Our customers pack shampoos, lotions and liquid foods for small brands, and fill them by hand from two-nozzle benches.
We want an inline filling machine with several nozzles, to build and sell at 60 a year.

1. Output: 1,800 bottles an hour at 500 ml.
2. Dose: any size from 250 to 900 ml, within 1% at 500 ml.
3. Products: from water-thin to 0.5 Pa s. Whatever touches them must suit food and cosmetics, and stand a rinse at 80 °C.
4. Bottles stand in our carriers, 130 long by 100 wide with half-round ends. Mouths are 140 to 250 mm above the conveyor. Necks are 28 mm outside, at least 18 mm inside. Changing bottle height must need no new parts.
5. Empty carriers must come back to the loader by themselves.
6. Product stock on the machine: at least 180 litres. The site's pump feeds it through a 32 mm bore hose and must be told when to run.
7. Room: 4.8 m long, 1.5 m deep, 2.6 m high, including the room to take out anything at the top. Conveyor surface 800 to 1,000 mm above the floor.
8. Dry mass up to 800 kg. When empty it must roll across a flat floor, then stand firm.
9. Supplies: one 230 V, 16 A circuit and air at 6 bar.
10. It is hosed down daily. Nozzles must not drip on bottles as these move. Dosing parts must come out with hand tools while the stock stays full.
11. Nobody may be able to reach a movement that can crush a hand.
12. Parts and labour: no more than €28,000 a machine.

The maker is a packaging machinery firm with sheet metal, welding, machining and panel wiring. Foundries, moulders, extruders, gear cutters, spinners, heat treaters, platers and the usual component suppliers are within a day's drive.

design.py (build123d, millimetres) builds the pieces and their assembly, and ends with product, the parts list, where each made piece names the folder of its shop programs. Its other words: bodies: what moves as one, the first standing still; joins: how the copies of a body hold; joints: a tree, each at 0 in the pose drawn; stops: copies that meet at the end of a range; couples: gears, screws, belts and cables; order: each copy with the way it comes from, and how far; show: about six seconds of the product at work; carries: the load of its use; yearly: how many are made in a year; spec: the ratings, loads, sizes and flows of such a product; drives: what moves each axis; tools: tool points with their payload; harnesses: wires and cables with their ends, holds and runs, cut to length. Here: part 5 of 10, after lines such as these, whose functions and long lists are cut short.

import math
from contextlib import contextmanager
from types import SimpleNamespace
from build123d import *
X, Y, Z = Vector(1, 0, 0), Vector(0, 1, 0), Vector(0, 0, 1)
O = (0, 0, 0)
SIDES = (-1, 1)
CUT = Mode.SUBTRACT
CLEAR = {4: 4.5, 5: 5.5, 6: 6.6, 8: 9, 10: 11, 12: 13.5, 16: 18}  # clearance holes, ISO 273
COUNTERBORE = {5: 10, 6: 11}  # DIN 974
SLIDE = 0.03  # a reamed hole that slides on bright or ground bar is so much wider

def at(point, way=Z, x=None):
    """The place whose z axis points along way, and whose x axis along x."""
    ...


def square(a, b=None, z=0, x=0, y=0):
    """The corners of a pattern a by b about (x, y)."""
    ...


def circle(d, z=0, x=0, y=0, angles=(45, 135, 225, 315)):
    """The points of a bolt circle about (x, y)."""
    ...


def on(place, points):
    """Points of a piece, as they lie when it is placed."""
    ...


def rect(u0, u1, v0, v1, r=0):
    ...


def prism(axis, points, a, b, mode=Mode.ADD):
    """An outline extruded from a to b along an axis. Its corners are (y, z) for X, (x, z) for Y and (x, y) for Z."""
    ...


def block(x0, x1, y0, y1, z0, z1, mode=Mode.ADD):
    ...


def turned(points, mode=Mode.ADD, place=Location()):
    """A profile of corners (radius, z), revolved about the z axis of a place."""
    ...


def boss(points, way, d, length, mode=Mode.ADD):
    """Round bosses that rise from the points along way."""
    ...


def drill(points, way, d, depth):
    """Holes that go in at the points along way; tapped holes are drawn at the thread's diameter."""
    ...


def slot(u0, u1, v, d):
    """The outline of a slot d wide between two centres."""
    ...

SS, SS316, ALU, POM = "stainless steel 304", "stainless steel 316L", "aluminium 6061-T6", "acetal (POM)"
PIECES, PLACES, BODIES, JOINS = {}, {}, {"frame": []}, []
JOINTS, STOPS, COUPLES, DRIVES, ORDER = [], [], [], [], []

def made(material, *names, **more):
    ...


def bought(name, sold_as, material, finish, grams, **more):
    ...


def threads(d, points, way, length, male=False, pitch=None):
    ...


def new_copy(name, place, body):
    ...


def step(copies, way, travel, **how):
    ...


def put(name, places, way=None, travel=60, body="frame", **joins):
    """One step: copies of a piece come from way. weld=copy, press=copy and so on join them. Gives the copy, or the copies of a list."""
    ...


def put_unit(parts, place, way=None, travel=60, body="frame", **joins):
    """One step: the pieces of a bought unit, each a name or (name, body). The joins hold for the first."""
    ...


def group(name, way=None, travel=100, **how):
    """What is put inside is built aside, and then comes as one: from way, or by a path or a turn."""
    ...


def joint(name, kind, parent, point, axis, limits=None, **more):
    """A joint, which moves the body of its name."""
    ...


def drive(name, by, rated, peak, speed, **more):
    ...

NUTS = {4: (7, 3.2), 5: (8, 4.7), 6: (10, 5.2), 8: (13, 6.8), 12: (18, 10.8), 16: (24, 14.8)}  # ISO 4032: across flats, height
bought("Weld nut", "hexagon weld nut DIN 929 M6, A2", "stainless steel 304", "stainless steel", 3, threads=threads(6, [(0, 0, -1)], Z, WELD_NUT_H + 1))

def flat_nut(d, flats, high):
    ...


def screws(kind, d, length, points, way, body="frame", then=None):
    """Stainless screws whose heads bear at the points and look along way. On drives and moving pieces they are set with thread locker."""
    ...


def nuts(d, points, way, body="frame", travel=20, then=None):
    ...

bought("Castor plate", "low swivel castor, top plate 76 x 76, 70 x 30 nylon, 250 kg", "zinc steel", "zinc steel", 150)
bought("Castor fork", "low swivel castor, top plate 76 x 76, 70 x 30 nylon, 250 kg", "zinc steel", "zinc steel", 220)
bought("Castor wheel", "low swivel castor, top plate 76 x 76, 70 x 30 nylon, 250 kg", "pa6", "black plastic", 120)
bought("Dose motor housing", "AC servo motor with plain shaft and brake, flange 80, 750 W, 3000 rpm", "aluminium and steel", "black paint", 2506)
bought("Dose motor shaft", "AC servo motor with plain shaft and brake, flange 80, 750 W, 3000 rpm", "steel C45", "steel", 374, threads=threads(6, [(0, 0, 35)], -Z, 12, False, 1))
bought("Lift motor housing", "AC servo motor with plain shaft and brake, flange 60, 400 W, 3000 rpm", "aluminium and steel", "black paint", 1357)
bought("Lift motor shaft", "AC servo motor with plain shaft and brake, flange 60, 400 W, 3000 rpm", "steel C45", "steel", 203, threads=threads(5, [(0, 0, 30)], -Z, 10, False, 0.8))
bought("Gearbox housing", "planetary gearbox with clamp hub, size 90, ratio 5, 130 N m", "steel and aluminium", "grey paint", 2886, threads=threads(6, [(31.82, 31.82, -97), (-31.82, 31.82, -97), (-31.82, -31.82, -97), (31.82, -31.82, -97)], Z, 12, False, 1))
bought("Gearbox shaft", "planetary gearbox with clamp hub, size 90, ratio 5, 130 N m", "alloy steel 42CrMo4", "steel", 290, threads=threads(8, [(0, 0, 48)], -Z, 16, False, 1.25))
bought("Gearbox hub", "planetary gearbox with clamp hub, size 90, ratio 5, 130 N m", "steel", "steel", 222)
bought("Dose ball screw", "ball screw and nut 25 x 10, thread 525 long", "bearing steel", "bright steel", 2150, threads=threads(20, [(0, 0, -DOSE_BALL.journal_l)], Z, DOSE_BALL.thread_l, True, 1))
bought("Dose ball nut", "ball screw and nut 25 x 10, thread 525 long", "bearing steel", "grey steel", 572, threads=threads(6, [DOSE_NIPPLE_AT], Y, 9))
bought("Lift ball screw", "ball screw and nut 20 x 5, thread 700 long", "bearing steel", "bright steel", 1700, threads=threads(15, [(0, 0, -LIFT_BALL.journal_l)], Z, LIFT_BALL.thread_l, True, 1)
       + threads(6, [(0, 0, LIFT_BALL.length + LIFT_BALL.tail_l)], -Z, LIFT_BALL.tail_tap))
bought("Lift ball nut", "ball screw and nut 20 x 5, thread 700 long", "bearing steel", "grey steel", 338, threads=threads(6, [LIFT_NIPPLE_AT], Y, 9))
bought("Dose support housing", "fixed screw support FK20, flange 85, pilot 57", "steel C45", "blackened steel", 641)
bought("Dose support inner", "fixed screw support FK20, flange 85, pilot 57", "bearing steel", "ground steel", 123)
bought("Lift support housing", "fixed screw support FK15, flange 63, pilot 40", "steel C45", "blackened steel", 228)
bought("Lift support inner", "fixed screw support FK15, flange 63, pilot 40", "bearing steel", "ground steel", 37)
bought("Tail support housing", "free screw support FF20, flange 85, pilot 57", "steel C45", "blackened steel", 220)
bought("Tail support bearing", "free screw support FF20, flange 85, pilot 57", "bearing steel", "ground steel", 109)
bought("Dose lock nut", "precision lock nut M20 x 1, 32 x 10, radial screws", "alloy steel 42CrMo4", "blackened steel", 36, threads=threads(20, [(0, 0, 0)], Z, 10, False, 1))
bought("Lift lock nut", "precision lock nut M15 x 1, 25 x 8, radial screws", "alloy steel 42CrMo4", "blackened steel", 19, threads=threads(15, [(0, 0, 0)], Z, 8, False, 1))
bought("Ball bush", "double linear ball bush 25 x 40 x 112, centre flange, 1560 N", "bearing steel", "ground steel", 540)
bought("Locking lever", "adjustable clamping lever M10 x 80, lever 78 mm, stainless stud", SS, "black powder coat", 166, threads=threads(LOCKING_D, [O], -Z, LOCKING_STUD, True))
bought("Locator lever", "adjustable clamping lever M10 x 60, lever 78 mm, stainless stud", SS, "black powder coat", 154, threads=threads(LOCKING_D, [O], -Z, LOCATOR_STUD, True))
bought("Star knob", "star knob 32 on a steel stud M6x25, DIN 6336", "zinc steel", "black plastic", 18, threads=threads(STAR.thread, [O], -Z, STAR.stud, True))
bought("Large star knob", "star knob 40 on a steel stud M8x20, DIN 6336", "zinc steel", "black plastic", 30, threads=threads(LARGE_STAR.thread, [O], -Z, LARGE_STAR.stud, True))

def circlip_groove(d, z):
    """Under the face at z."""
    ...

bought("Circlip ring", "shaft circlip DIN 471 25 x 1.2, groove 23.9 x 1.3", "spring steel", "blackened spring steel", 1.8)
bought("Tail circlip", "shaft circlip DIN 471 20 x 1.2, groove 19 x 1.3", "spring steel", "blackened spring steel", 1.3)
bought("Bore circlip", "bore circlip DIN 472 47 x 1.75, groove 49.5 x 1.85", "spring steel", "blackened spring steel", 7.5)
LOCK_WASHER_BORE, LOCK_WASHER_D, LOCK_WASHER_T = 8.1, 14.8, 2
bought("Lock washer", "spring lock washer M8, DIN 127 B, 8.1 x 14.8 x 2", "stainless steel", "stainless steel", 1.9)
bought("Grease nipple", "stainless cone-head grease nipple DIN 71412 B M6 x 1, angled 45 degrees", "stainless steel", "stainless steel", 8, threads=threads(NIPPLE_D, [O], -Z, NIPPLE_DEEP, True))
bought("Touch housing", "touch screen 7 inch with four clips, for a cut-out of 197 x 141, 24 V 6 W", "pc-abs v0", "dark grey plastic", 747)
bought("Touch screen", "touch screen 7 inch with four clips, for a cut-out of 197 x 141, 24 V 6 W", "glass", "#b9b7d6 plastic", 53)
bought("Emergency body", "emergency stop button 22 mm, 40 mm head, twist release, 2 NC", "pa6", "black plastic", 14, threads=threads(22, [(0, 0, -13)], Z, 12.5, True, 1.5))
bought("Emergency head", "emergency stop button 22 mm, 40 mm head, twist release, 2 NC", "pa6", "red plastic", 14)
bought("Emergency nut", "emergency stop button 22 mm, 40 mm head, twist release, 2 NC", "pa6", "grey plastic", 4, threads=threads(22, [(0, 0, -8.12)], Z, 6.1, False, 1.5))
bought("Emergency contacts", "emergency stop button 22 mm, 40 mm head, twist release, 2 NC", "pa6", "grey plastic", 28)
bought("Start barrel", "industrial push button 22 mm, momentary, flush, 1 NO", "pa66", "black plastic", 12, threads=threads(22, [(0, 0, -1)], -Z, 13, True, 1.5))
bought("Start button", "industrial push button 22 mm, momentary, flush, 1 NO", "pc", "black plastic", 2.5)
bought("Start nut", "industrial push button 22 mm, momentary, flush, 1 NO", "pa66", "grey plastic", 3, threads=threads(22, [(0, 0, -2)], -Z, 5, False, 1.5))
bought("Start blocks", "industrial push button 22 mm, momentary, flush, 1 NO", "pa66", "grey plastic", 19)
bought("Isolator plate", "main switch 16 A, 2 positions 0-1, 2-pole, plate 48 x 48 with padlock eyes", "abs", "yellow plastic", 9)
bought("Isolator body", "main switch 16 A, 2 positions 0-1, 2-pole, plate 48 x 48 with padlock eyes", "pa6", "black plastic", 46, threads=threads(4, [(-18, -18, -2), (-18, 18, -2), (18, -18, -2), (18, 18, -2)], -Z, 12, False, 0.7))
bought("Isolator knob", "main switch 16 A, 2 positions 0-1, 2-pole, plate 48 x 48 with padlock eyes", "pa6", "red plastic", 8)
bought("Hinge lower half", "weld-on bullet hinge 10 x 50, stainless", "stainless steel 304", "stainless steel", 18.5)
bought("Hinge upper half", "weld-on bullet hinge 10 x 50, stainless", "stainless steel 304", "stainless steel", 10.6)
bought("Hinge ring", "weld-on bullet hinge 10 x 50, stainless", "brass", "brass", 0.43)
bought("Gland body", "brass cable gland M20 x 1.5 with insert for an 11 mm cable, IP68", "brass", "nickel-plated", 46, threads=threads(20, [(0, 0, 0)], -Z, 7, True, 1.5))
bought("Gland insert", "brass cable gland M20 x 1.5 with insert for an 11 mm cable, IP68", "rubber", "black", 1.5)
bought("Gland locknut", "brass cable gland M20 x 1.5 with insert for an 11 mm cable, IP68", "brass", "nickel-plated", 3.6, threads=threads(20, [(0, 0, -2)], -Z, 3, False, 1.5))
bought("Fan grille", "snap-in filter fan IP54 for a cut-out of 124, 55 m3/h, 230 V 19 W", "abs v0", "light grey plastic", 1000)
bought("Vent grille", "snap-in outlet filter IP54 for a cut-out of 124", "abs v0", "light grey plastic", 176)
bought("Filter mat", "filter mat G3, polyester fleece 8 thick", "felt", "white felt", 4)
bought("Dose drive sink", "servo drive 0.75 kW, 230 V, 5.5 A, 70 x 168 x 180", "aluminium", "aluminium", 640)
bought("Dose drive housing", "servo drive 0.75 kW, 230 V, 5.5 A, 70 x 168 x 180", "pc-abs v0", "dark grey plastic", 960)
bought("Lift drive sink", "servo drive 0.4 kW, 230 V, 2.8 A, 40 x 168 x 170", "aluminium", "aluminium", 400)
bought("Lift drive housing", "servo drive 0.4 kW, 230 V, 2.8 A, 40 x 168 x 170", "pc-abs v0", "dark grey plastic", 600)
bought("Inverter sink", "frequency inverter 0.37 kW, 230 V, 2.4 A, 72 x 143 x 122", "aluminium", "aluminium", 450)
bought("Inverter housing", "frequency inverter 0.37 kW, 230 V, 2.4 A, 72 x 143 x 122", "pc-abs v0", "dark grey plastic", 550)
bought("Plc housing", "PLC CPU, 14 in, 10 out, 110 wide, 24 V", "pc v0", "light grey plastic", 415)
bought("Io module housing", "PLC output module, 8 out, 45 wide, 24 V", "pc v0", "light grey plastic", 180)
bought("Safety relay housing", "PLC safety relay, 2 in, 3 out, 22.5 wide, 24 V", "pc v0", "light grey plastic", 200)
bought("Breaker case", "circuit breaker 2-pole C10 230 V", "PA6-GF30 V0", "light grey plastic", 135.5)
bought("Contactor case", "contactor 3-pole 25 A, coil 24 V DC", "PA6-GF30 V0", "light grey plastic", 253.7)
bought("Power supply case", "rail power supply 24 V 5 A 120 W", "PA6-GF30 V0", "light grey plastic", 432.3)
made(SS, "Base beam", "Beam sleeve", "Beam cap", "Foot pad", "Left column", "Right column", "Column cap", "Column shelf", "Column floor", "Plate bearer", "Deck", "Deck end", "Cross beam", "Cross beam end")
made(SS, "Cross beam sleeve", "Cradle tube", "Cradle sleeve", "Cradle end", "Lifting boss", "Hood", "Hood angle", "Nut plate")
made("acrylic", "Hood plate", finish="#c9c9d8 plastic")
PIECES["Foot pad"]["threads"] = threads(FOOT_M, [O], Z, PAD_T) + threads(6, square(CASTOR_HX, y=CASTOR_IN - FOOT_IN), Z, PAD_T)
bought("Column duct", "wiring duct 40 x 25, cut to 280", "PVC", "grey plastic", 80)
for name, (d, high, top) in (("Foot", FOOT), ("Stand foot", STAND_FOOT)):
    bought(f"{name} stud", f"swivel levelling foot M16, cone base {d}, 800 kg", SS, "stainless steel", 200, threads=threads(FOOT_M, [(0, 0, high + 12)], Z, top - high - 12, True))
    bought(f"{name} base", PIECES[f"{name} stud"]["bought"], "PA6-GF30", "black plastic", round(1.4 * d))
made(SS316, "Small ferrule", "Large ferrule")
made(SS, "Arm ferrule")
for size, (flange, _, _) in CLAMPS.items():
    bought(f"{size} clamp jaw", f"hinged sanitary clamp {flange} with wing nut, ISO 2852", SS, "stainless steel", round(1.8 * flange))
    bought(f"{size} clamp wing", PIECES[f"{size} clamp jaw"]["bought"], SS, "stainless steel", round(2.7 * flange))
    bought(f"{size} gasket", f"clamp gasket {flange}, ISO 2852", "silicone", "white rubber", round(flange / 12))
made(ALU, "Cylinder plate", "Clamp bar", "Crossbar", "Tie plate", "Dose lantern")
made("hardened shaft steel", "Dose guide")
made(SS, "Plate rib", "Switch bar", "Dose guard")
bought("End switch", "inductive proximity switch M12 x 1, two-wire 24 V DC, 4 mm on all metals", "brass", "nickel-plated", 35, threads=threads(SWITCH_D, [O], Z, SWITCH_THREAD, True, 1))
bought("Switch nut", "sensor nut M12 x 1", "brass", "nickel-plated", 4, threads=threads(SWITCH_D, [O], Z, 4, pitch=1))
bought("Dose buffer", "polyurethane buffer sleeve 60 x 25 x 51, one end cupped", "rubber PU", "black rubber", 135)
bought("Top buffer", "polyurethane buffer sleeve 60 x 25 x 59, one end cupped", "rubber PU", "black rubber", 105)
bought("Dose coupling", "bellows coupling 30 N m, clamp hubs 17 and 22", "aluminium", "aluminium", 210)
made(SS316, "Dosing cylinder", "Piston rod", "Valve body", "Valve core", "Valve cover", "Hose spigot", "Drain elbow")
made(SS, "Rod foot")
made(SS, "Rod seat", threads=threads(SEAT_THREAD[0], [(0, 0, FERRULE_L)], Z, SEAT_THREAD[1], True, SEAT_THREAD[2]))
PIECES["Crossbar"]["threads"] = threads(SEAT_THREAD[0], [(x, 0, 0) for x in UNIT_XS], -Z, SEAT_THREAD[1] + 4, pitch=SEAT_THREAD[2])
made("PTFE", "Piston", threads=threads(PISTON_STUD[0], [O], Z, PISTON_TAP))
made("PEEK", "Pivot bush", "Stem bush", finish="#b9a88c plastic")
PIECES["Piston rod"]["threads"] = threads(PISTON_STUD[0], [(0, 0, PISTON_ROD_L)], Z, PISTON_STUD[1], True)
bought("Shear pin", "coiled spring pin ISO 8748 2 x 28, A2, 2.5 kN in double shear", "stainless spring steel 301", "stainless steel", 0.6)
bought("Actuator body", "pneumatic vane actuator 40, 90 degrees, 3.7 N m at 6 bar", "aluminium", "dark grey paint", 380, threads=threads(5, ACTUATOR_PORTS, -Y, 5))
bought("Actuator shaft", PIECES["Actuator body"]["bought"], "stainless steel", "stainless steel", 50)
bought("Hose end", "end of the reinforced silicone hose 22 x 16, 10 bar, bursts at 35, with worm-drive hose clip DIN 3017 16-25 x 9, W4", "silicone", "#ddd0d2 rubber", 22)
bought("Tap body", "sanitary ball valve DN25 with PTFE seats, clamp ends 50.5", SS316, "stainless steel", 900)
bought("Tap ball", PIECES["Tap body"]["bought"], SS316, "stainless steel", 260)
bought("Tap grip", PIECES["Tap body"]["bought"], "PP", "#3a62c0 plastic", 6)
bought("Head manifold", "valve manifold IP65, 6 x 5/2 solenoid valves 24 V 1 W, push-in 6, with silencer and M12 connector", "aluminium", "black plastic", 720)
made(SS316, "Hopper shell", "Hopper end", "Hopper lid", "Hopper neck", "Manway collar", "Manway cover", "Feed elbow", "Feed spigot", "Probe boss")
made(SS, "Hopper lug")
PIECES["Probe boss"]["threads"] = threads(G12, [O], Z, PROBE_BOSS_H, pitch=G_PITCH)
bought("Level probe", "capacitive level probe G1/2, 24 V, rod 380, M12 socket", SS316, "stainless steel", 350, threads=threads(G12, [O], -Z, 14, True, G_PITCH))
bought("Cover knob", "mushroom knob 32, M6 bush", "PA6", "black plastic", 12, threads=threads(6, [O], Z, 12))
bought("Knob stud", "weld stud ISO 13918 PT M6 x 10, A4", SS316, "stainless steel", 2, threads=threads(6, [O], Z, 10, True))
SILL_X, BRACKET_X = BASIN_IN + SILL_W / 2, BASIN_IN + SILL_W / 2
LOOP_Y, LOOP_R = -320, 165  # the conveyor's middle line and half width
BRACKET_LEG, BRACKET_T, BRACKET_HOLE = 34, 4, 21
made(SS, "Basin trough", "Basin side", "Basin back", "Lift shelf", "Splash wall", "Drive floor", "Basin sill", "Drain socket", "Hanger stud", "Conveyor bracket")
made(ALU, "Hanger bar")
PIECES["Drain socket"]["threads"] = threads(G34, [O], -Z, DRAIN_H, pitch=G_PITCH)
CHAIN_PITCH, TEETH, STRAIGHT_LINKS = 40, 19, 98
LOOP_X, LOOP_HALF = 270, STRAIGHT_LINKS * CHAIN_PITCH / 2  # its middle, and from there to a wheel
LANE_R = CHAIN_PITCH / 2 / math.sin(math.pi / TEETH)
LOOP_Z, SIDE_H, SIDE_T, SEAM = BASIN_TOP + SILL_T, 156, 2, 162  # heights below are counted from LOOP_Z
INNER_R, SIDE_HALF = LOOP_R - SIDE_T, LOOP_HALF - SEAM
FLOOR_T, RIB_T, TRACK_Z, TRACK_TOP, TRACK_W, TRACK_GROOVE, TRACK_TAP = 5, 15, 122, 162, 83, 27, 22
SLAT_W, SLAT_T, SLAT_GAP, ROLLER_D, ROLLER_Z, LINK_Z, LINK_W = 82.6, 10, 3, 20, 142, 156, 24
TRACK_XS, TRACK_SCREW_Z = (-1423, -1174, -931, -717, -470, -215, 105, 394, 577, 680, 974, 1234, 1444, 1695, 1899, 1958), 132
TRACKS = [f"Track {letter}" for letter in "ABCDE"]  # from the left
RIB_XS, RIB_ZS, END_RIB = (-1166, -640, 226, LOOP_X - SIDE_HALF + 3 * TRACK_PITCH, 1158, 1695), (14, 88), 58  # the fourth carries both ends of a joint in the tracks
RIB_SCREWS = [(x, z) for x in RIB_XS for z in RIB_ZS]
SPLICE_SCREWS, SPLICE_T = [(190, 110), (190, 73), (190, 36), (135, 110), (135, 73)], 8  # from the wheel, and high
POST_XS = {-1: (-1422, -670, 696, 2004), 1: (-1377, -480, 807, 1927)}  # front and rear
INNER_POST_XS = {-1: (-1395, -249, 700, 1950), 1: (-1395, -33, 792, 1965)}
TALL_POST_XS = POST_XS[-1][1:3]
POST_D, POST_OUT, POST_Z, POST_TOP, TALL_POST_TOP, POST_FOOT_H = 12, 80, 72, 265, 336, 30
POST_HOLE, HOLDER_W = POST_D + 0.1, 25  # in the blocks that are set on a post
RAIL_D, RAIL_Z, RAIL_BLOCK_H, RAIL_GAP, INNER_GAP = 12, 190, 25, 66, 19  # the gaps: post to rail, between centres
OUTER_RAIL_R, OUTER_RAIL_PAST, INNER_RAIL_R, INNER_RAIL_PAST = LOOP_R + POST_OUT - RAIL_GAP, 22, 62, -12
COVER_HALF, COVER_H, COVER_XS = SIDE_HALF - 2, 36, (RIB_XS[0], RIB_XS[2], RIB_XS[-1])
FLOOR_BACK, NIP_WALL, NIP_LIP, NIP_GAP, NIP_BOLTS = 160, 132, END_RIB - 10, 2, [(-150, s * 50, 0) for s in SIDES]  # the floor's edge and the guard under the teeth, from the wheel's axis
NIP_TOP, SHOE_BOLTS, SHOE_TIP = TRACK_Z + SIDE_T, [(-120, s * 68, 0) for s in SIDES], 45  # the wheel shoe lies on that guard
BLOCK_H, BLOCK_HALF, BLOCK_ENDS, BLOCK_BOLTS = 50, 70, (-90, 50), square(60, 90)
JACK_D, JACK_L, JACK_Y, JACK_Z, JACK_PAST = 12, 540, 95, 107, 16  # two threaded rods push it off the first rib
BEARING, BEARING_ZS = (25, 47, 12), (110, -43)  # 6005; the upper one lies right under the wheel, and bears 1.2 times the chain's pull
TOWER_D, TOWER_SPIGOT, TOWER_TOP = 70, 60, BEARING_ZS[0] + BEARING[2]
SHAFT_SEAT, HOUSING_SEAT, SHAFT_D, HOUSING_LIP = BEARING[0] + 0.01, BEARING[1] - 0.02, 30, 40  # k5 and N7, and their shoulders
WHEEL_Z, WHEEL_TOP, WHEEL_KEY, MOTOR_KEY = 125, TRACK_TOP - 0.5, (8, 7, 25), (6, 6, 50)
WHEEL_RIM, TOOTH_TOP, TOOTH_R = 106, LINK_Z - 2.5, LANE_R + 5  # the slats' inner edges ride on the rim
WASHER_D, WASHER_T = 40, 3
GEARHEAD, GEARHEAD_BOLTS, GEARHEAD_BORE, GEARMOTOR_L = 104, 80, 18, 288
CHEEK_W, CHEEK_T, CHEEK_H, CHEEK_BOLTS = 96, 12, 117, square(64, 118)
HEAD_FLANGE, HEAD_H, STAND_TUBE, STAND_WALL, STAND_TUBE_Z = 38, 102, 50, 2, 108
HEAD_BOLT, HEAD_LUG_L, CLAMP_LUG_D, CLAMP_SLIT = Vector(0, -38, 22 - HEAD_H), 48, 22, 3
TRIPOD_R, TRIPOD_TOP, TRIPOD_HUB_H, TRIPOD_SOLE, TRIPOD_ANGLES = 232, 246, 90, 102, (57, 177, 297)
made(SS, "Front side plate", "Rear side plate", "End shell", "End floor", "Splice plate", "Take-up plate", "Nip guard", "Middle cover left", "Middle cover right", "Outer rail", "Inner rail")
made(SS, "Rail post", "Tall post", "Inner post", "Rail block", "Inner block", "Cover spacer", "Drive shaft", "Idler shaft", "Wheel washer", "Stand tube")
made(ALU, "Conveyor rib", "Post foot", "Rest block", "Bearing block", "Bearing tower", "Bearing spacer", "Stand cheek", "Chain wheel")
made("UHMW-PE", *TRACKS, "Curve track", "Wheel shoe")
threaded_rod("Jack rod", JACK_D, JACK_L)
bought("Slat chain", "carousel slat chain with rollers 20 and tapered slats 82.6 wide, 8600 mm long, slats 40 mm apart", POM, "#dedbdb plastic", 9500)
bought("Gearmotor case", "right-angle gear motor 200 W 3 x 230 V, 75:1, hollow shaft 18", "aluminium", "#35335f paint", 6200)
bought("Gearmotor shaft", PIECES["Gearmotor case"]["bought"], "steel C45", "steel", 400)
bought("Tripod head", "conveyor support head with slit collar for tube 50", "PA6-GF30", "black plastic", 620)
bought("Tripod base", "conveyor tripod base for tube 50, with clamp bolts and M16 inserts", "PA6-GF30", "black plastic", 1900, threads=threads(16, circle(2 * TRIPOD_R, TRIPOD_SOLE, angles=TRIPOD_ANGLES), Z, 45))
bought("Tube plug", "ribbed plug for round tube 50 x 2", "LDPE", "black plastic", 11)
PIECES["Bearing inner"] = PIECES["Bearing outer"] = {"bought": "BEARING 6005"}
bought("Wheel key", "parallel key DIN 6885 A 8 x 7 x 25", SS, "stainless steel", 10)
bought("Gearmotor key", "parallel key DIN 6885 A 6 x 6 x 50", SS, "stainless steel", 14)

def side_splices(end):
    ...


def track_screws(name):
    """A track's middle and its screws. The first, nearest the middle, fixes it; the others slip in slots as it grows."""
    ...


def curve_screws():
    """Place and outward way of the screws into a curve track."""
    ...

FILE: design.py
def link_places():
    """The chain's pins, from the drive wheel's front round the loop; x points along the chain."""
    places, half = [], STRAIGHT_LINKS + TEETH / 2
    for k in range(2 * STRAIGHT_LINKS + TEETH):
        turn = min(k % half, TEETH / 2)
        places.append(Rot(0, 0, 180 * (k // half)) * Pos(LOOP_HALF, 0) * Rot(0, 0, turn * 360 / TEETH) * Pos((k % half - turn) * CHAIN_PITCH, -LANE_R))
    return places


def make_slat_chain():
    """All slats are alike. The inner half of each tapers by half a link's turn on the wheel, so that neighbours keep their gap there."""
    oval = lambda r: rect(-LOOP_HALF - r, LOOP_HALF + r, -r, r, r)
    pins, half, edge = [p.position for p in link_places()], (CHAIN_PITCH - SLAT_GAP) / 2, SLAT_W / 2
    short = half - edge * math.tan(math.pi / TEETH)
    with BuildPart() as slat:
        prism("Z", [(-half, -edge), (half, -edge), (half, 0), (short, edge), (-short, edge), (-half, 0)], TRACK_TOP, TRACK_TOP + SLAT_T)
    with BuildPart() as chain:
        prism("Z", oval(LANE_R + LINK_W / 2), LINK_Z, TRACK_TOP)
        prism("Z", oval(LANE_R - LINK_W / 2), LINK_Z, TRACK_TOP, CUT)
        add([at((a + b) / 2, Z, b - a) * slat.part for a, b in zip(pins, pins[1:] + pins[:1])])
        boss([p + Z * ROLLER_Z for p in pins], Z, ROLLER_D, LINK_Z - ROLLER_Z)
    return chain.part


def make_chain_wheel():
    seat, bore = ROLLER_D / 2 + 0.15, BEARING[0] / 2
    with BuildPart() as wheel:
        turned([(bore, WHEEL_Z), (35, WHEEL_Z), (35, ROLLER_Z), (TOOTH_R, ROLLER_Z), (TOOTH_R, TOOTH_TOP), (WHEEL_RIM, TOOTH_TOP), (WHEEL_RIM, WHEEL_TOP - 1), (WHEEL_RIM - 2, WHEEL_TOP), (bore, WHEEL_TOP)])
        with BuildSketch(Plane.XY.offset(ROLLER_Z)):
            with PolarLocations(LANE_R, TEETH, -90):
                Circle(seat)
                Polygon((-0.34 * seat, -0.94 * seat), (10, -seat - 4.3), (10, seat + 4.3), (-0.34 * seat, 0.94 * seat), align=None)
        extrude(amount=LINK_Z - ROLLER_Z, mode=CUT)
        block(0, WHEEL_KEYWAY, -WHEEL_KEY[0] / 2, WHEEL_KEY[0] / 2, WHEEL_Z, WHEEL_TOP, CUT)  # keyed hub 25
    return wheel.part


def key(size, floor, z, mode=Mode.ADD):
    """A parallel key, or its seat, on the +x side of a shaft along z."""
    w, h, length = size
    w -= 0.02 if mode == CUT else 0  # P9
    prism("X", rect(-w / 2, w / 2, z - length / 2, z + length / 2, w / 2), floor, floor + h, mode)


WHEEL_KEYWAY = BEARING[0] / 2 + 3.3
WHEEL_KEY_AT, MOTOR_KEY_AT = (BEARING[0] / 2 - 4, WHEEL_Z + 18), (GEARHEAD_BORE / 2 - 3.5, -100)


def make_key(size):
    with BuildPart() as part:
        key(size, 0, 0)
    return part.part


def wheel_shaft(driven):
    seat, hub, top, low, shoulder = SHAFT_SEAT / 2, BEARING[0] / 2 - 0.02, WHEEL_TOP - 0.5, 0.5 - BLOCK_H, BEARING_ZS[1] + BEARING[2]
    with BuildPart() as shaft:  # shaft seats 6005
        turned([(0, low), (seat - 0.5, low), (seat, low + 1.5), (seat, shoulder), (SHAFT_D / 2, shoulder), (SHAFT_D / 2, BEARING_ZS[0]), (seat, BEARING_ZS[0]),
                (seat, TOWER_TOP), (hub, TOWER_TOP + 1), (hub, top - 1), (hub - 1, top), (0, top)])
        circlip_groove(BEARING[0], BEARING_ZS[1])
        drill([(0, 0, top)], -Z, 8, 22)
        key(WHEEL_KEY, *WHEEL_KEY_AT, CUT)
        if driven:  # the keyed tail floats in the gear motor's hollow shaft
            r, tail = GEARHEAD_BORE / 2 - 0.015, -BLOCK_H - GEARHEAD + 20
            turned([(0, tail), (r - 1, tail), (r, tail + 1), (r, low), (0, low)])
            key(MOTOR_KEY, *MOTOR_KEY_AT, CUT)
    return shaft.part


def make_drive_shaft():
    return wheel_shaft(True)


def make_idler_shaft():
    return wheel_shaft(False)


def make_wheel_washer():
    with BuildPart() as washer:
        turned(rect(CLEAR[8] / 2, WASHER_D / 2, 0, WASHER_T))
    return washer.part


def make_bearing_inner():
    with BuildPart() as ring:
        turned(rect(BEARING[0] / 2, 16, 0, BEARING[2]))
    return ring.part


def make_bearing_outer():
    with BuildPart() as ring:
        turned(rect(16.05, BEARING[1] / 2, 0.3, BEARING[2] - 0.3))
        turned(rect(20, BEARING[1] / 2, 0, BEARING[2]))
    return ring.part


def make_bearing_spacer():
    with BuildPart() as ring:
        turned(rect(BEARING[0] / 2 + 0.1, 16, TOWER_TOP, WHEEL_Z))  # between the upper inner ring and the wheel
    return ring.part


def make_bearing_tower():
    """Stands in the block on its shoulder, set with retaining compound. The lower bearing locates the shaft."""
    low, spigot = 0.5 - BLOCK_H, TOWER_SPIGOT / 2 - 0.025
    with BuildPart() as tower:
        turned([(HOUSING_LIP / 2, low), (spigot - 1, low), (spigot, low + 1), (spigot, 0), (TOWER_D / 2, 0), (TOWER_D / 2, TOWER_TOP), (HOUSING_LIP / 2, TOWER_TOP)])
        drill([(0, 0, BEARING_ZS[1] + BEARING[2])], -Z, HOUSING_SEAT, BLOCK_H)  # housing seats 6005
        drill([(0, 0, TOWER_TOP)], -Z, HOUSING_SEAT, BEARING[2] + 1)
        circlip_groove(BEARING[1], BEARING_ZS[1])
    return tower.part


def make_bearing_block():
    with BuildPart() as part:
        prism("Z", rect(*BLOCK_ENDS, -BLOCK_HALF, BLOCK_HALF, 10), -BLOCK_H, 0)
        drill([O], -Z, TOWER_SPIGOT, BLOCK_H)
        drill(BLOCK_BOLTS, -Z, 8, 20)
        drill(square(GEARHEAD_BOLTS, z=-BLOCK_H), Z, 6, 20)
        drill(CHEEK_BOLTS, -Z, CLEAR[6], BLOCK_H)
        drill(CHEEK_BOLTS, -Z, COUNTERBORE[6], 7)
    return part.part


def make_gearmotor_case():
    """Origin: on the hollow shaft's axis, in the mounting face."""
    half = GEARHEAD / 2
    octagon = lambda c: [(s * u, s * v - half, 3) for s in SIDES for u, v in ((half, c - half), (half, half - c), (half - c, half), (c - half, half))]
    with BuildPart() as case:
        prism("X", octagon(4), -half, half - 4)
        prism("X", octagon(10), -118, -half)
        prism("Y", rect(-92, -64, -half - 28, 28 - half, 2), -half, -half - 0.8)  # rating plate
        boss([(-118, 0, -half)], -X, GEARHEAD - 4, 125)
        prism("X", octagon(20), -GEARMOTOR_L, -240)  # fan cowl
        with BuildSketch(Plane.YZ.offset(-GEARMOTOR_L)):
            with Locations((0, -half)):
                with GridLocations(10, 1, 7, 1):
                    Rectangle(5, 60)
        extrude(amount=3, mode=CUT)
        drill([O], -Z, 32.1, GEARHEAD)
        drill([(0, 0, 9.1 - half)], -Z, 72, 18.2)  # room of the output wheel
        drill(square(GEARHEAD_BOLTS), -Z, CLEAR[6], GEARHEAD)
    return case.part


def make_gearmotor_shaft():
    with BuildPart() as shaft:
        turned(rect(GEARHEAD_BORE / 2, 16, -GEARHEAD - 1, 0.5))
        turned(rect(16, 35, -GEARHEAD / 2 - 9, 9 - GEARHEAD / 2))  # output wheel
        block(0, GEARHEAD_BORE / 2 + 2.8, -MOTOR_KEY[0] / 2, MOTOR_KEY[0] / 2, -GEARHEAD - 1, 0.5, CUT)
    return shaft.part


def make_stand_cheek():
    with BuildPart() as cheek:
        block(-CHEEK_W / 2, CHEEK_W / 2, -CHEEK_T / 2, CHEEK_T / 2, -CHEEK_H, 0)
        for z, way in ((0, -Z), (-CHEEK_H, Z)):
            drill([(x, 0, z) for x, _, _ in CHEEK_BOLTS[::2]], way, 6, 17)
    return cheek.part


def make_tripod_head():
    with BuildPart() as head:
        prism("Z", rect(-50, 50, -66, 66, 6), -HEAD_FLANGE, 0)
        turned([(0, -HEAD_H), (37, -HEAD_H, 5), (40, -HEAD_FLANGE), (0, -HEAD_FLANGE)])
        boss([HEAD_BOLT - X * HEAD_LUG_L / 2], X, CLAMP_LUG_D, HEAD_LUG_L)
        for s in SIDES:
            drill([HEAD_BOLT], s * X, CLEAR[8], HEAD_LUG_L)
            drill([HEAD_BOLT + X * s * HEAD_LUG_L / 2], s * X, CLAMP_LUG_D - 1, HEAD_LUG_L)
        block(-CLAMP_SLIT / 2, CLAMP_SLIT / 2, HEAD_BOLT.Y - CLAMP_LUG_D, 0, -HEAD_H, -HEAD_FLANGE - 8, CUT)
        drill([(0, 0, -HEAD_H)], Z, STAND_TUBE, HEAD_H - HEAD_FLANGE)
        drill(CHEEK_BOLTS, -Z, CLEAR[6], HEAD_FLANGE)
    return head.part


def make_stand_tube():
    with BuildPart() as tube:
        turned(rect(STAND_TUBE / 2 - STAND_WALL, STAND_TUBE / 2, 0, LOOP_Z - BLOCK_H - CHEEK_H - HEAD_FLANGE - STAND_TUBE_Z))
    return tube.part


def make_tube_plug():
    """Shuts the stand tube's lower end."""
    r = STAND_TUBE / 2 - STAND_WALL
    ribs = [p for z in (5, 10, 15) for p in ((r - 1.5, z - 1), (r + 0.04, z - 1), (r + 0.04, z), (r - 1.5, z + 1))]
    with BuildPart() as plug:
        turned([(0, -4), (STAND_TUBE / 2, -4, 2), (STAND_TUBE / 2, 0), (r - 1.5, 0), *ribs, (r - 3.5, 16), (r - 3.5, 0), (0, 0)])
    return plug.part


# A leg's sections: radius and height of the middle, how far it has turned down, its depth and its width.
TRIPOD_LEG = [(20, 203, 0, 78, 46), (80, 204, 3, 70, 46), (140, 196, 14, 60, 44), (190, 178, 32, 50, 42), (221, 152, 58, 43, 40), (TRIPOD_R, 122, 86, 39, 38), (TRIPOD_R, TRIPOD_SOLE, 90, 38, 38)]


def make_tripod_base():
    """Origin: on the floor under its hub."""
    with BuildPart() as leg:
        for r, z, turn, deep, wide in TRIPOD_LEG:
            with BuildSketch(Plane((r, 0, z), x_dir=Y, z_dir=X.rotate(Axis.Y, turn))):
                RectangleRounded(wide, deep, 16)
        loft()
    with BuildPart() as base:
        turned([(0, TRIPOD_TOP - TRIPOD_HUB_H), (42, TRIPOD_TOP - TRIPOD_HUB_H, 4), (42, TRIPOD_TOP + 4, 6), (0, TRIPOD_TOP + 4)])
        add([Rot(0, 0, a) * leg.part for a in TRIPOD_ANGLES])
        bolts = [Vector(48, 0, TRIPOD_TOP - drop) for drop in (42, 78)]
        boss([p - Y * 14 for p in bolts], Y, CLAMP_LUG_D, 28)
        block(0, TRIPOD_R, -CLAMP_SLIT / 2, CLAMP_SLIT / 2, 0, 2 * TRIPOD_TOP, CUT)
        for s in SIDES:  # its two clamp bolts, with their nuts
            boss(bolts, s * Y, 8, 14)
            boss([p + Y * s * 14 for p in bolts], s * Y, 15, 7)
        drill([O], Z, STAND_TUBE, 2 * TRIPOD_TOP)
        drill(circle(2 * TRIPOD_R, TRIPOD_SOLE - 1, angles=TRIPOD_ANGLES), Z, 16, 46)
    return base.part


def post(length):
    turned([(0, 0), (POST_D / 2, 0), (POST_D / 2, length - 1), (POST_D / 2 - 1, length), (0, length)])


def make_rail_post():
    with BuildPart() as part:
        post(POST_TOP - POST_Z)
    return part.part


def make_tall_post():
    with BuildPart() as part:
        post(TALL_POST_TOP - POST_Z)
    return part.part


def make_inner_post():
    with BuildPart() as part:
        post(POST_TOP - TRACK_Z - COVER_H)
    return part.part


def holder(reach, high, posts=(0,)):
    """A block that is set on a post. Origin: on the post's axis; it reaches toward +y."""
    block(-HOLDER_W / 2, HOLDER_W / 2, -HOLDER_W / 2, reach, -high / 2, high / 2)
    drill([(0, y, -high / 2) for y in posts], Z, POST_HOLE, high)
    drill([(0, y, 0) for y in posts], X, 6, HOLDER_W)


def make_post_foot():
    with BuildPart() as foot:
        holder(POST_OUT, POST_FOOT_H, (0, POST_OUT - 25))
        drill([(0, POST_OUT, 0)], -Y, 8, 25)
    return foot.part


def rail_block(gap):
    with BuildPart() as part:
        holder(gap - RAIL_D / 2 + 2, RAIL_BLOCK_H)
        drill([(-HOLDER_W / 2, gap, 0)], X, RAIL_D, HOLDER_W)
    return part.part


def make_rail_block():
    return rail_block(RAIL_GAP)


def make_inner_block():
    return rail_block(INNER_GAP)


def make_rest_block():
    """Keeps the height of the rail while that is lifted off."""
    with BuildPart() as part:
        holder(28, RAIL_BLOCK_H)
    return part.part


def rail(r, past):
    """Half the oval, from the conveyor's middle round one end."""
    x = LOOP_HALF + past
    with BuildPart() as rod:
        with BuildLine():
            Line((0, -r), (x, -r))
            ThreePointArc((x, -r), (x + r, 0), (x, r))
            Line((x, r), (0, r))
        with BuildSketch(Plane.YZ):
            with Locations((-r, 0)):
                Circle(RAIL_D / 2)
        sweep()
    return rod.part


def make_outer_rail():
    return rail(OUTER_RAIL_R, OUTER_RAIL_PAST)


def make_inner_rail():
    return rail(INNER_RAIL_R, INNER_RAIL_PAST)


def set_screws(places, length, radius=POST_D / 2, body="frame"):
    """M6 set screws that bear on a rod along each place's z axis, from its +x side."""
    for place in places:
        screws("Set screw", 6, length, on(place, [(radius + length, 0, 0)]), place.x_axis.direction, body)


def fit_rail(name, holder, posts_at, stations, inward):
    middle = Pos(LOOP_X, LOOP_Y, LOOP_Z + RAIL_Z)
    blocks = [at((x, LOOP_Y + s * posts_at, LOOP_Z + RAIL_Z), Z, -s * inward * X) for s in SIDES for x in stations[s]]
    with group(name.lower(), Z, 200):
        right = put(name, middle)
        left = put(name, middle * Rot(0, 0, 180), -X, weld=right)
        for place in blocks:
            put(holder, place, -place.y_axis.direction, 15, weld=right if place.position.X > LOOP_X else left)
    set_screws(blocks, 6)

def fit_wheel(end, body, driven):
    """Bearings, shaft and chain wheel at one end. Gives the wheel."""
    up = lambda z, x=0: end * Pos(x, 0, z)
    with group(f"{body} bearings", -Z, 180):
        tower = put("Bearing tower", end, Z, glue=put("Bearing block", end))
        bearing = lambda z, way: put_unit(["Bearing outer", ("Bearing inner", body)], up(z), way, press=tower)[1]
        lower = bearing(BEARING_ZS[1], -Z)
        put("Bore circlip", up(BEARING_ZS[1] - 1.8), -Z, 20, snap=tower)
        shaft = put("Drive shaft" if driven else "Idler shaft", end, Z, 280, body, press=lower)
        put("Circlip ring", up(BEARING_ZS[1] - 1.25), -Z, 100, body, snap=shaft)
        JOINS.append([shaft, bearing(BEARING_ZS[0], Z), "press"])
        put("Bearing spacer", end, Z, body=body)
        put("Wheel key", up(*WHEEL_KEY_AT[::-1]), end.x_axis.direction, 20, body, press=shaft)
        if driven:
            put("Gearmotor key", up(*MOTOR_KEY_AT[::-1]), X, 20, body, press=shaft)
            motor = put_unit(["Gearmotor case", ("Gearmotor shaft", body)], up(-BLOCK_H), -Z, 115)
            screws("Cap screw", 6, 120, on(up(-BLOCK_H - GEARHEAD), square(GEARHEAD_BOLTS)), -Z)
            drive(body, motor, 70, 110, 115)  # 1440 rpm / 75: 14.6 m/min
        put("Stand cheek", [end * Pos(0, y, -BLOCK_H) for _, y, _ in CHEEK_BOLTS[:2]], -Z, 130)
        screws("Cap screw", 6, 55, on(up(-7), CHEEK_BOLTS), Z)
    screws("Cap screw", 8, 20, on(up(FLOOR_T), BLOCK_BOLTS), Z)
    wheel = put("Chain wheel", Pos(end.position), Z, 60, body)
    put("Wheel washer", up(WHEEL_TOP), Z, 20, body)
    put("Lock washer", up(WHEEL_TOP + WASHER_T), Z, 20, body)
    screws("Button screw", 8, 20, [up(WHEEL_TOP + WASHER_T + LOCK_WASHER_T).position], Z, body)
    return wheel


def fit_stand(end, name):
    """The left one slides out with its end when the chain is tensioned."""
    top, floor, out = end * Pos(0, 0, -BLOCK_H - CHEEK_H), end * Pos(0, 0, -LOOP_Z), end.x_axis.direction
    with group(f"{name} stand", -Z, 30):
        base = put("Tripod base", floor)
        tube = put("Stand tube", floor * Pos(0, 0, STAND_TUBE_Z), Z, 200, clamp=base)
        put("Tripod head", top, Z, 90, clamp=tube)
        screws("Cap screw", 8, 60, on(top, [HEAD_BOLT + X * HEAD_LUG_L / 2]), out)
        nuts(8, on(top, [HEAD_BOLT - X * HEAD_LUG_L / 2]), -out)
        put("Tube plug", floor * Pos(0, 0, STAND_TUBE_Z), -Z, 30, press=tube)
        for k, foot in enumerate(on(floor, circle(2 * TRIPOD_R, angles=TRIPOD_ANGLES)), 1):
            with group(f"{name} stand foot {k}", -Z, 50):
                put_unit(["Stand foot stud", "Stand foot base"], foot)
                nuts(16, [foot + Z * (TRIPOD_SOLE - NUTS[16][1])], Z, travel=70)
    screws("Cap screw", 6, 50, on(top * Pos(0, 0, -HEAD_FLANGE), CHEEK_BOLTS), -Z)


def fit_conveyor():
    here = lambda x, out, z: Vector(x, LOOP_Y + out, LOOP_Z + z)
    ends = [at(here(LOOP_X + s * LOOP_HALF, 0, 0), Z, s * X) for s in SIDES]
    jacks = [here(LOOP_X - LOOP_HALF + END_RIB, s * JACK_Y, JACK_Z) for s in SIDES]
    with group("conveyor", -Y, 500):
        fit_earth_studs(put("Rear side plate", here(LOOP_X, LOOP_R, 0)))
        put("Conveyor rib", [here(x, 0, 0) for x in RIB_XS], -Y)
        screws("Button screw", 8, 20, [here(x, LOOP_R, z) for x, z in RIB_SCREWS], Y)
        put("Front side plate", here(LOOP_X, -LOOP_R, 0), -Y)
        screws("Button screw", 8, 20, [here(x, -LOOP_R, z) for x, z in RIB_SCREWS], -Y)
        feet = []
        for s in SIDES:
            for name, end in zip(("Take-up plate", "Splice plate"), ends):
                put(name, Pos(0, s * (INNER_R - SPLICE_T / 2)) * end, -s * Y)
            screws("Button screw", 8, 12, [here(x, s * LOOP_R, z) for k in SIDES for x, z in side_splices(k)], s * Y)
            put("Conveyor bracket", [at(here(k * BRACKET_X, s * LOOP_R, 0), Z, s * X) for k in SIDES], s * Y)
            screws("Button screw", 8, 16, [here(k * BRACKET_X, s * (LOOP_R + BRACKET_T), BRACKET_HOLE) for k in SIDES], s * Y)
            nuts(8, [here(k * BRACKET_X, s * INNER_R, BRACKET_HOLE) for k in SIDES], -s * Y)
            feet += [at(here(x, s * (LOOP_R + POST_OUT), POST_Z + POST_FOOT_H / 2), Z, -s * X) for x in POST_XS[s]]
            put("Post foot", feet[-len(POST_XS[s]):], s * Y)
            screws("Cap screw", 8, 16, [here(x, s * INNER_R, POST_Z + POST_FOOT_H / 2) for x in POST_XS[s]], -s * Y)
        fit_gate_bars()
        for s in SIDES:
            for name in TRACKS:
                put(name, here(track_screws(name)[0], s * (INNER_R - TRACK_W / 2), TRACK_Z), Z)
            screws("Button screw", 8, 20, [here(x, s * LOOP_R, TRACK_SCREW_Z) for x in TRACK_XS], s * Y)
        wheels = []
        for k, end, body in zip(SIDES, ends, ("idler", "conveyor")):
            with group(f"{body} end", k * X, JACK_L):
                put("End floor", end, -Z, weld=put("End shell", end))
                put("Conveyor rib", end * Pos(-END_RIB, 0), Z, 170)
                for s in SIDES:
                    screws("Button screw", 8, 20, [here(end.position.X - k * END_RIB, s * LOOP_R, z) for z in RIB_ZS], s * Y)
                if k < 0:
                    for jack, lane in zip(jacks, ("front", "rear")):
                        with group(f"{lane} jack rod", X, 130):
                            put("Jack rod", at(jack - X * (RIB_T / 2 + JACK_PAST), X))
                            nuts(JACK_D, [jack + X * (RIB_T / 2 + NUTS[JACK_D][1])], -X, travel=80)  # with thread locker
                with group(f"{body} nip guard", -k * X, JACK_L):
                    guard = put("Nip guard", end)
                    put("Weld nut", [at(p, -Z, Y) for p in on(end * Pos(0, 0, TRACK_Z), SHOE_BOLTS)], -Z, 130, weld=guard)
                screws("Button screw", 6, 8, on(end * Pos(0, 0, FLOOR_T + SIDE_T), NIP_BOLTS), Z)
                if k < 0:
                    nuts(JACK_D, [(RIB_XS[0] - RIB_T / 2 - NUTS[JACK_D][1], jack.Y, jack.Z) for jack in jacks], X, travel=80)
            for s in SIDES:
                screws("Button screw", 8, 12, [here(end.position.X - k * x, s * LOOP_R, z) for x, z in SPLICE_SCREWS if x < SEAM], s * Y)
            put("Curve track", end, Z)
            for p, way in curve_screws():
                screws("Button screw", 8, 20, on(end, [p]), k * way)
            wheels.append(fit_wheel(Pos(end.position), body, k > 0))
            put("Wheel shoe", end, Z)
            screws("Button screw", 6, 50, on(end * Pos(0, 0, TRACK_TOP), SHOE_BOLTS), Z)
        chain = new_copy("Slat chain", here(LOOP_X, 0, 0), "frame")
        step([chain], None, 0, in_place="threaded")
        with group("middle cover", Z, 70):
            left = put("Middle cover left", here(LOOP_X, 0, TRACK_Z))
            right = put("Middle cover right", here(LOOP_X, 0, TRACK_Z), X, weld=left)
            for x in COVER_XS:
                put("Cover spacer", here(x, 0, TRACK_Z), -Z, weld=right if x > LOOP_X else left)
            for s in SIDES:
                for x in INNER_POST_XS[s]:  # plug welded from below
                    put("Inner post", here(x, s * (INNER_RAIL_R - INNER_GAP), TRACK_Z + COVER_H), Z, weld=right if x > LOOP_X else left)
        screws("Button screw", 6, 50, [here(x, 0, TRACK_Z + COVER_H) for x in COVER_XS], Z)
        for foot in feet:
            put("Tall post" if round(foot.position.X) in TALL_POST_XS else "Rail post", foot * Pos(0, 0, -POST_FOOT_H / 2), Z)
        set_screws(feet, 6)
        rests = [Pos(here(x, -LOOP_R - POST_OUT, RAIL_Z - RAIL_BLOCK_H)) for x in TALL_POST_XS]
        put("Rest block", rests, Z, 220)
        set_screws(rests, 6)
        fit_rail("Inner rail", "Inner block", INNER_RAIL_R - INNER_GAP, INNER_POST_XS, -1)
        fit_rail("Outer rail", "Rail block", LOOP_R + POST_OUT, POST_XS, 1)
        for end, name in zip(ends, ("idler", "conveyor")):
            fit_stand(end, name)
    screws("Button screw", 8, 12, [here(k * BRACKET_X, s * (LOOP_R + BRACKET_HOLE), BRACKET_T) for k in SIDES for s in SIDES], Z, then=lambda p: [(0, math.copysign(20, p.Y - LOOP_Y), 0)])
    joint("conveyor", "hinge", "frame", ends[1].position, Z)
    joint("idler", "hinge", "frame", ends[0].position, Z)
    COUPLES.append({"follows": "idler", "drive": "conveyor", "between": wheels, "belt": chain})


# ======================================================================== gates and counting sensors
# The bottles queue in pucks 130 long and 100 wide with half-round ends, which give the nozzles' pitch
GATE_BAR_Y, GATE_BAR_Z, GATE_BAR_D, GATE_BARS, GATE_BLOCK_H = -532, 776, 14, 60, 90
GATE_END_XS, GATE_END_W, GATE_FLANGE_W, GATE_FLANGE_T, GATE_END_BOLTS = (-573, 505), 20, 70, 10, square(50, 66)
GATE_XS, GATE_Y, GATE_POST_D, GATE_POST_Z, GATE_POST_L = (-390, 410), -559, 20, 620, 345
SLIDER_W, SLIDER_BOLTS = 66, 42
TWIN_W, TWIN_H, TWIN_L, TWIN_RODS, TWIN_STROKE = 40, 90, 80, 48, 40  # the twin-rod cylinder
TWIN_Y, TWIN_Z, TWIN_PLATE, GATE_PLATE_T = -638, 920, 10, 5
TWIN_BOLTS, TWIN_PORTS = [(52, z) for z in (-30, 30)], [(0, y, TWIN_H / 2) for y in (10, 60)]
FINGER_D, FINGER_L, FINGER_Z, FINGER_TAP = 16, 28, 8, 16
FINGER_XS = (-390, 386)  # the entry finger goes into the notch behind the sixth puck, 19 wide at its tip; the exit finger holds the first puck's nose at 390
FINGER_PLATE_T, FINGER_SLOT, FINGER_BOLTS = 8, (-38, -8), [(0, TWIN_L + 1, z) for z in (-3, 30)]
SENSOR_REACH, SENSOR_Z, SENSOR_POST_L, SENSOR_ARM_T, SENSOR_D, EYE_D, EYE_BORE, EYE_T = 88, 1074, 215, 12, 18, 30, 18.25, 12

made(SS, "Gate bar", "Gate post", "Gate plate", "Finger plate", "Sensor post", "Sensor eye", "Sensor arm")
made(ALU, "Gate end block", "Gate slider", "Slider cap")
made(POM, "Gate finger", threads=threads(8, [O], Z, FINGER_TAP))
bought("Gate cylinder body", "twin-rod air cylinder 20 x 40", "aluminium", "aluminium", 560, threads=threads(6, [(TWIN_W / 2, y, z) for y, z in TWIN_BOLTS], -X, 14) + threads(5, TWIN_PORTS, -Z, 5))
bought("Gate cylinder rods", PIECES["Gate cylinder body"]["bought"], "stainless steel", "aluminium", 190, threads=threads(6, FINGER_BOLTS, Y, TWIN_PLATE))
bought("Bottle sensor", "photoelectric sensor M18 x 1, diffuse, 24 V PNP", "brass", "nickel-plated", 60, threads=threads(18, [(0, 0, -22)], Z, 44, True, 1))
bought("Sensor nose", PIECES["Bottle sensor"]["bought"], "PC", "orange plastic", 4)
bought("Sensor nut", "sensor nut M18 x 1", "brass", "nickel-plated", 6, threads=threads(18, [O], Z, 4, pitch=1))


def gate_bar_holes(y, width):
    """Holes for the two bars, and their set screws from above and below."""
    for s in SIDES:
        drill([(-width / 2, y, s * GATE_BARS / 2)], X, GATE_BAR_D + SLIDE, width)
        drill([(0, y, s * GATE_BARS / 2)], s * Z, 6, GATE_BLOCK_H)


def make_gate_end_block():
    reach = LOOP_Y - LOOP_R - GATE_BAR_Y
    with BuildPart() as part:
        block(-GATE_END_W / 2, GATE_END_W / 2, -22, reach, -GATE_BLOCK_H / 2, GATE_BLOCK_H / 2)
        block(-GATE_FLANGE_W / 2, GATE_FLANGE_W / 2, reach - GATE_FLANGE_T, reach, -GATE_BLOCK_H / 2, GATE_BLOCK_H / 2)
        gate_bar_holes(0, GATE_END_W)
        drill([(x, reach, z) for x, z, _ in GATE_END_BOLTS], -Y, 8, GATE_FLANGE_T)
    return part.part


def make_gate_bar():
    with BuildPart() as bar:
        boss([O], X, GATE_BAR_D, GATE_END_XS[1] - GATE_END_XS[0] + GATE_END_W)
    return bar.part


def make_gate_slider():
    """Origin: on the post's axis."""
    with BuildPart() as slider:
        block(-SLIDER_W / 2, SLIDER_W / 2, 1, GATE_BAR_Y - GATE_Y + 14, -GATE_BLOCK_H / 2, GATE_BLOCK_H / 2)
        gate_bar_holes(GATE_BAR_Y - GATE_Y, SLIDER_W)
        drill([(0, 0, -GATE_BLOCK_H / 2)], Z, GATE_POST_D, GATE_BLOCK_H)
        drill([(s * SLIDER_BOLTS / 2, 1, 0) for s in SIDES], Y, 6, 18)
    return slider.part


def make_slider_cap():
    with BuildPart() as cap:
        block(-SLIDER_W / 2, SLIDER_W / 2, -19, -1, -GATE_BLOCK_H / 2, GATE_BLOCK_H / 2)
        drill([(0, 0, -GATE_BLOCK_H / 2)], Z, GATE_POST_D, GATE_BLOCK_H)
        for d, depth in ((CLEAR[6], 18), (COUNTERBORE[6], 7)):
            drill([(s * SLIDER_BOLTS / 2, -19, 0) for s in SIDES], Y, d, depth)
    return cap.part


def make_gate_post():
    with BuildPart() as part:
        boss([O], Z, GATE_POST_D, GATE_POST_L)
    return part.part


def make_gate_plate():
    """Origin: as the cylinder's."""
    with BuildPart() as plate:
        prism("X", rect(35, GATE_Y + GATE_POST_D / 2 - TWIN_Y, 3 - TWIN_H / 2, TWIN_H / 2 - 3, 3), TWIN_W / 2, TWIN_W / 2 + GATE_PLATE_T)
        drill([(TWIN_W / 2, y, z) for y, z in TWIN_BOLTS], X, CLEAR[6], GATE_PLATE_T)
    return plate.part


def make_gate_cylinder_body():
    """Origin: the middle of its rear face; the rods come out toward +y."""
    with BuildPart() as body:
        prism("Y", rect(-TWIN_W / 2, TWIN_W / 2, -TWIN_H / 2, TWIN_H / 2, 2), 0, TWIN_L)
        drill([(0, 10, s * TWIN_RODS / 2) for s in SIDES], Y, 10.1, TWIN_L)
        drill([(x, 0, z) for x, z, _ in square(22, 76)], Y, 6, 6)
        drill([(TWIN_W / 2, y, z) for y, z in TWIN_BOLTS], -X, 6, 14)
        drill(TWIN_PORTS, -Z, 5, 5)
        for z in (-12, 8):
            block(TWIN_W / 2 - 4, TWIN_W / 2, 0, TWIN_L, z, z + 4, CUT)  # grooves for reed switches
    return body.part


def make_gate_cylinder_rods():
    with BuildPart() as rods:
        boss([(0, 10.1, s * TWIN_RODS / 2) for s in SIDES], Y, 10, TWIN_L - 9)
        block(2 - TWIN_W / 2, TWIN_W / 2 - 2, TWIN_L + 1, TWIN_L + 1 + TWIN_PLATE, 1 - TWIN_H / 2, TWIN_H / 2 - 1)
        drill(FINGER_BOLTS, Y, 6, TWIN_PLATE)
    return rods.part


def make_finger_plate():
    """Its slots set the finger along the lane. Origin: on the finger's axis."""
    with BuildPart() as plate:
        prism("Y", rect(FINGER_SLOT[0] - 12, 12, -20, 33, 3), 0, FINGER_PLATE_T)
        drill([O], Y, 8, FINGER_PLATE_T)
        for _, _, z in FINGER_BOLTS:
            prism("Y", slot(*FINGER_SLOT, z - FINGER_Z, CLEAR[6]), 0, FINGER_PLATE_T, CUT)
    return plate.part


def make_gate_finger():
    with BuildPart() as finger:
        turned([(0, 0), (FINGER_D / 2, 0), (FINGER_D / 2, FINGER_L, 5), (0, FINGER_L)])
        drill([O], Z, 8, FINGER_TAP)
    return finger.part


def make_sensor_arm():
    with BuildPart() as arm:
        prism("Z", rect(-SENSOR_REACH / 2 - 14, SENSOR_REACH / 2 + 14, -10, 10, 4), -SENSOR_ARM_T / 2, SENSOR_ARM_T / 2)
        for s in SIDES:
            drill([(s * SENSOR_REACH / 2, 0, -SENSOR_ARM_T / 2)], Z, POST_HOLE, SENSOR_ARM_T)
            drill([(s * SENSOR_REACH / 2, 0, 0)], s * X, 6, 14)
    return arm.part


def make_sensor_post():
    with BuildPart() as part:
        post(SENSOR_POST_L)
    return part.part


def make_sensor_eye():
    r = EYE_D / 2
    with BuildPart() as eye:  # sensor bracket M18
        prism("Y", [(-r, -r, 2), (r, -r, 2), (r, r, r), (-r, r, r)], -EYE_T / 2, EYE_T / 2)
        drill([(0, -EYE_T / 2, 0)], Y, EYE_BORE, EYE_T)
    return eye.part


def make_bottle_sensor():
    with BuildPart() as sensor:
        turned([(0, -36), (5, -36), (8, -30), (8, -22), (SENSOR_D / 2, -22), (SENSOR_D / 2, 22), (0, 22)])
    return sensor.part


def make_sensor_nose():
    with BuildPart() as nose:
        turned([(0, 22), (8.3, 22), (8.3, 48, 2), (0, 48)])
    return nose.part


def make_sensor_nut():
    return flat_nut(SENSOR_D, 24, 4)


def twin_place(x):
    return Pos(x - GATE_POST_D / 2 - GATE_PLATE_T - TWIN_W / 2, TWIN_Y, TWIN_Z)


def sensor_place(s):
    return at((TALL_POST_XS[s > 0] - s * SENSOR_REACH, LOOP_Y - LOOP_R - POST_OUT, SENSOR_Z), Y)


def fit_gate_bars():
    with group("gate bars", -Y):
        put("Gate end block", (GATE_END_XS[0], GATE_BAR_Y, GATE_BAR_Z))
        put("Gate bar", [(GATE_END_XS[0] - GATE_END_W / 2, GATE_BAR_Y, GATE_BAR_Z + s * GATE_BARS / 2) for s in SIDES], X)
        for x in GATE_XS:
            put("Gate slider", (x, GATE_Y, GATE_BAR_Z), X, 1000)
        put("Gate end block", (GATE_END_XS[1], GATE_BAR_Y, GATE_BAR_Z), X)
        for s in SIDES:
            screws("Set screw", 6, 8, [(x, GATE_BAR_Y, GATE_BAR_Z + s * GATE_BLOCK_H / 2) for x in GATE_XS + GATE_END_XS], s * Z)
    screws("Cap screw", 8, 12, [(end + x, LOOP_Y - INNER_R, GATE_BAR_Z + z) for end in GATE_END_XS for x, z, _ in GATE_END_BOLTS], Y)


def fit_gates():
    for x, finger_x, name in zip(GATE_XS, FINGER_XS, ("entry gate", "exit gate")):
        place = twin_place(x)
        with group(name, -Y, 40):
            stem = put("Gate post", (x, GATE_Y, GATE_POST_Z))
            put("Gate plate", place, -X, weld=stem)
            cylinder = put_unit(["Gate cylinder body", ("Gate cylinder rods", name)], place, -X)
            screws("Cap screw", 6, 16, on(place, [(TWIN_W / 2 + GATE_PLATE_T, y, z) for y, z in TWIN_BOLTS]), X)
            seat = Vector(finger_x, TWIN_Y + TWIN_L + 1 + TWIN_PLATE, TWIN_Z + FINGER_Z)
            put("Finger plate", seat, Y, 20, name)
            screws("Button screw", 6, 16, on(place * Pos(0, TWIN_PLATE + FINGER_PLATE_T), FINGER_BOLTS), Y, name)
            finger = at(seat + Y * FINGER_PLATE_T, Y)
            screws("Set screw", 8, 20, on(finger, [(0, 0, FINGER_TAP - 3)]), Y, name)
            put("Gate finger", finger, Y, 20, name)
            air_elbows(name, on(place, TWIN_PORTS), Z, X if x < 0 else -X)
        put("Slider cap", (x, GATE_Y, GATE_BAR_Z), -Y)
        screws("Cap screw", 6, 25, [(x + s * SLIDER_BOLTS / 2, GATE_Y - 12, GATE_BAR_Z) for s in SIDES], -Y)
        joint(name, "slide", "frame", place.position, Y, (0, TWIN_STROKE))
        drive(name, cylinder, 370, 370, 250)  # pushing, at 6 bar
    for s, x in zip(SIDES, TALL_POST_XS):
        place = sensor_place(s)
        eye, arm_z = place.position, LOOP_Z + RAIL_Z + (RAIL_BLOCK_H + SENSOR_ARM_T) / 2
        put("Sensor arm", ((x + eye.X) / 2, eye.Y, arm_z), Z, 160)
        with group("exit sensor" if s > 0 else "entry sensor", Z, 120):
            stem = put("Sensor post", at(eye - Z * EYE_D / 2, -Z))
            put("Sensor eye", eye, Z, weld=stem)
            put_unit(["Bottle sensor", "Sensor nose"], place, -Y, 70)
            for way in (-Y, Y):
                put("Sensor nut", at(eye + way * EYE_T / 2, way), way)
        set_screws([at((x, eye.Y, arm_z), Z, s * X), at((eye.X, eye.Y, arm_z), Z, -s * X)], 8)


# ======================================================================== air fittings
ELBOW_RISE, ELBOW_REACH = 11, 20
AIR_PORTS = {}  # for each actuator: the copy, mouth and way out of its two fittings

bought("Air elbow", "push-in elbow M5 for tube 6, with exhaust throttle", "PBT", "black plastic", 9, threads=threads(5, [O], -Z, 4, True))
bought("Air tee", "push-in branch tee M5 for tube 6, with exhaust throttle", "PBT", "black plastic", 11, threads=threads(5, [O], -Z, 4, True))
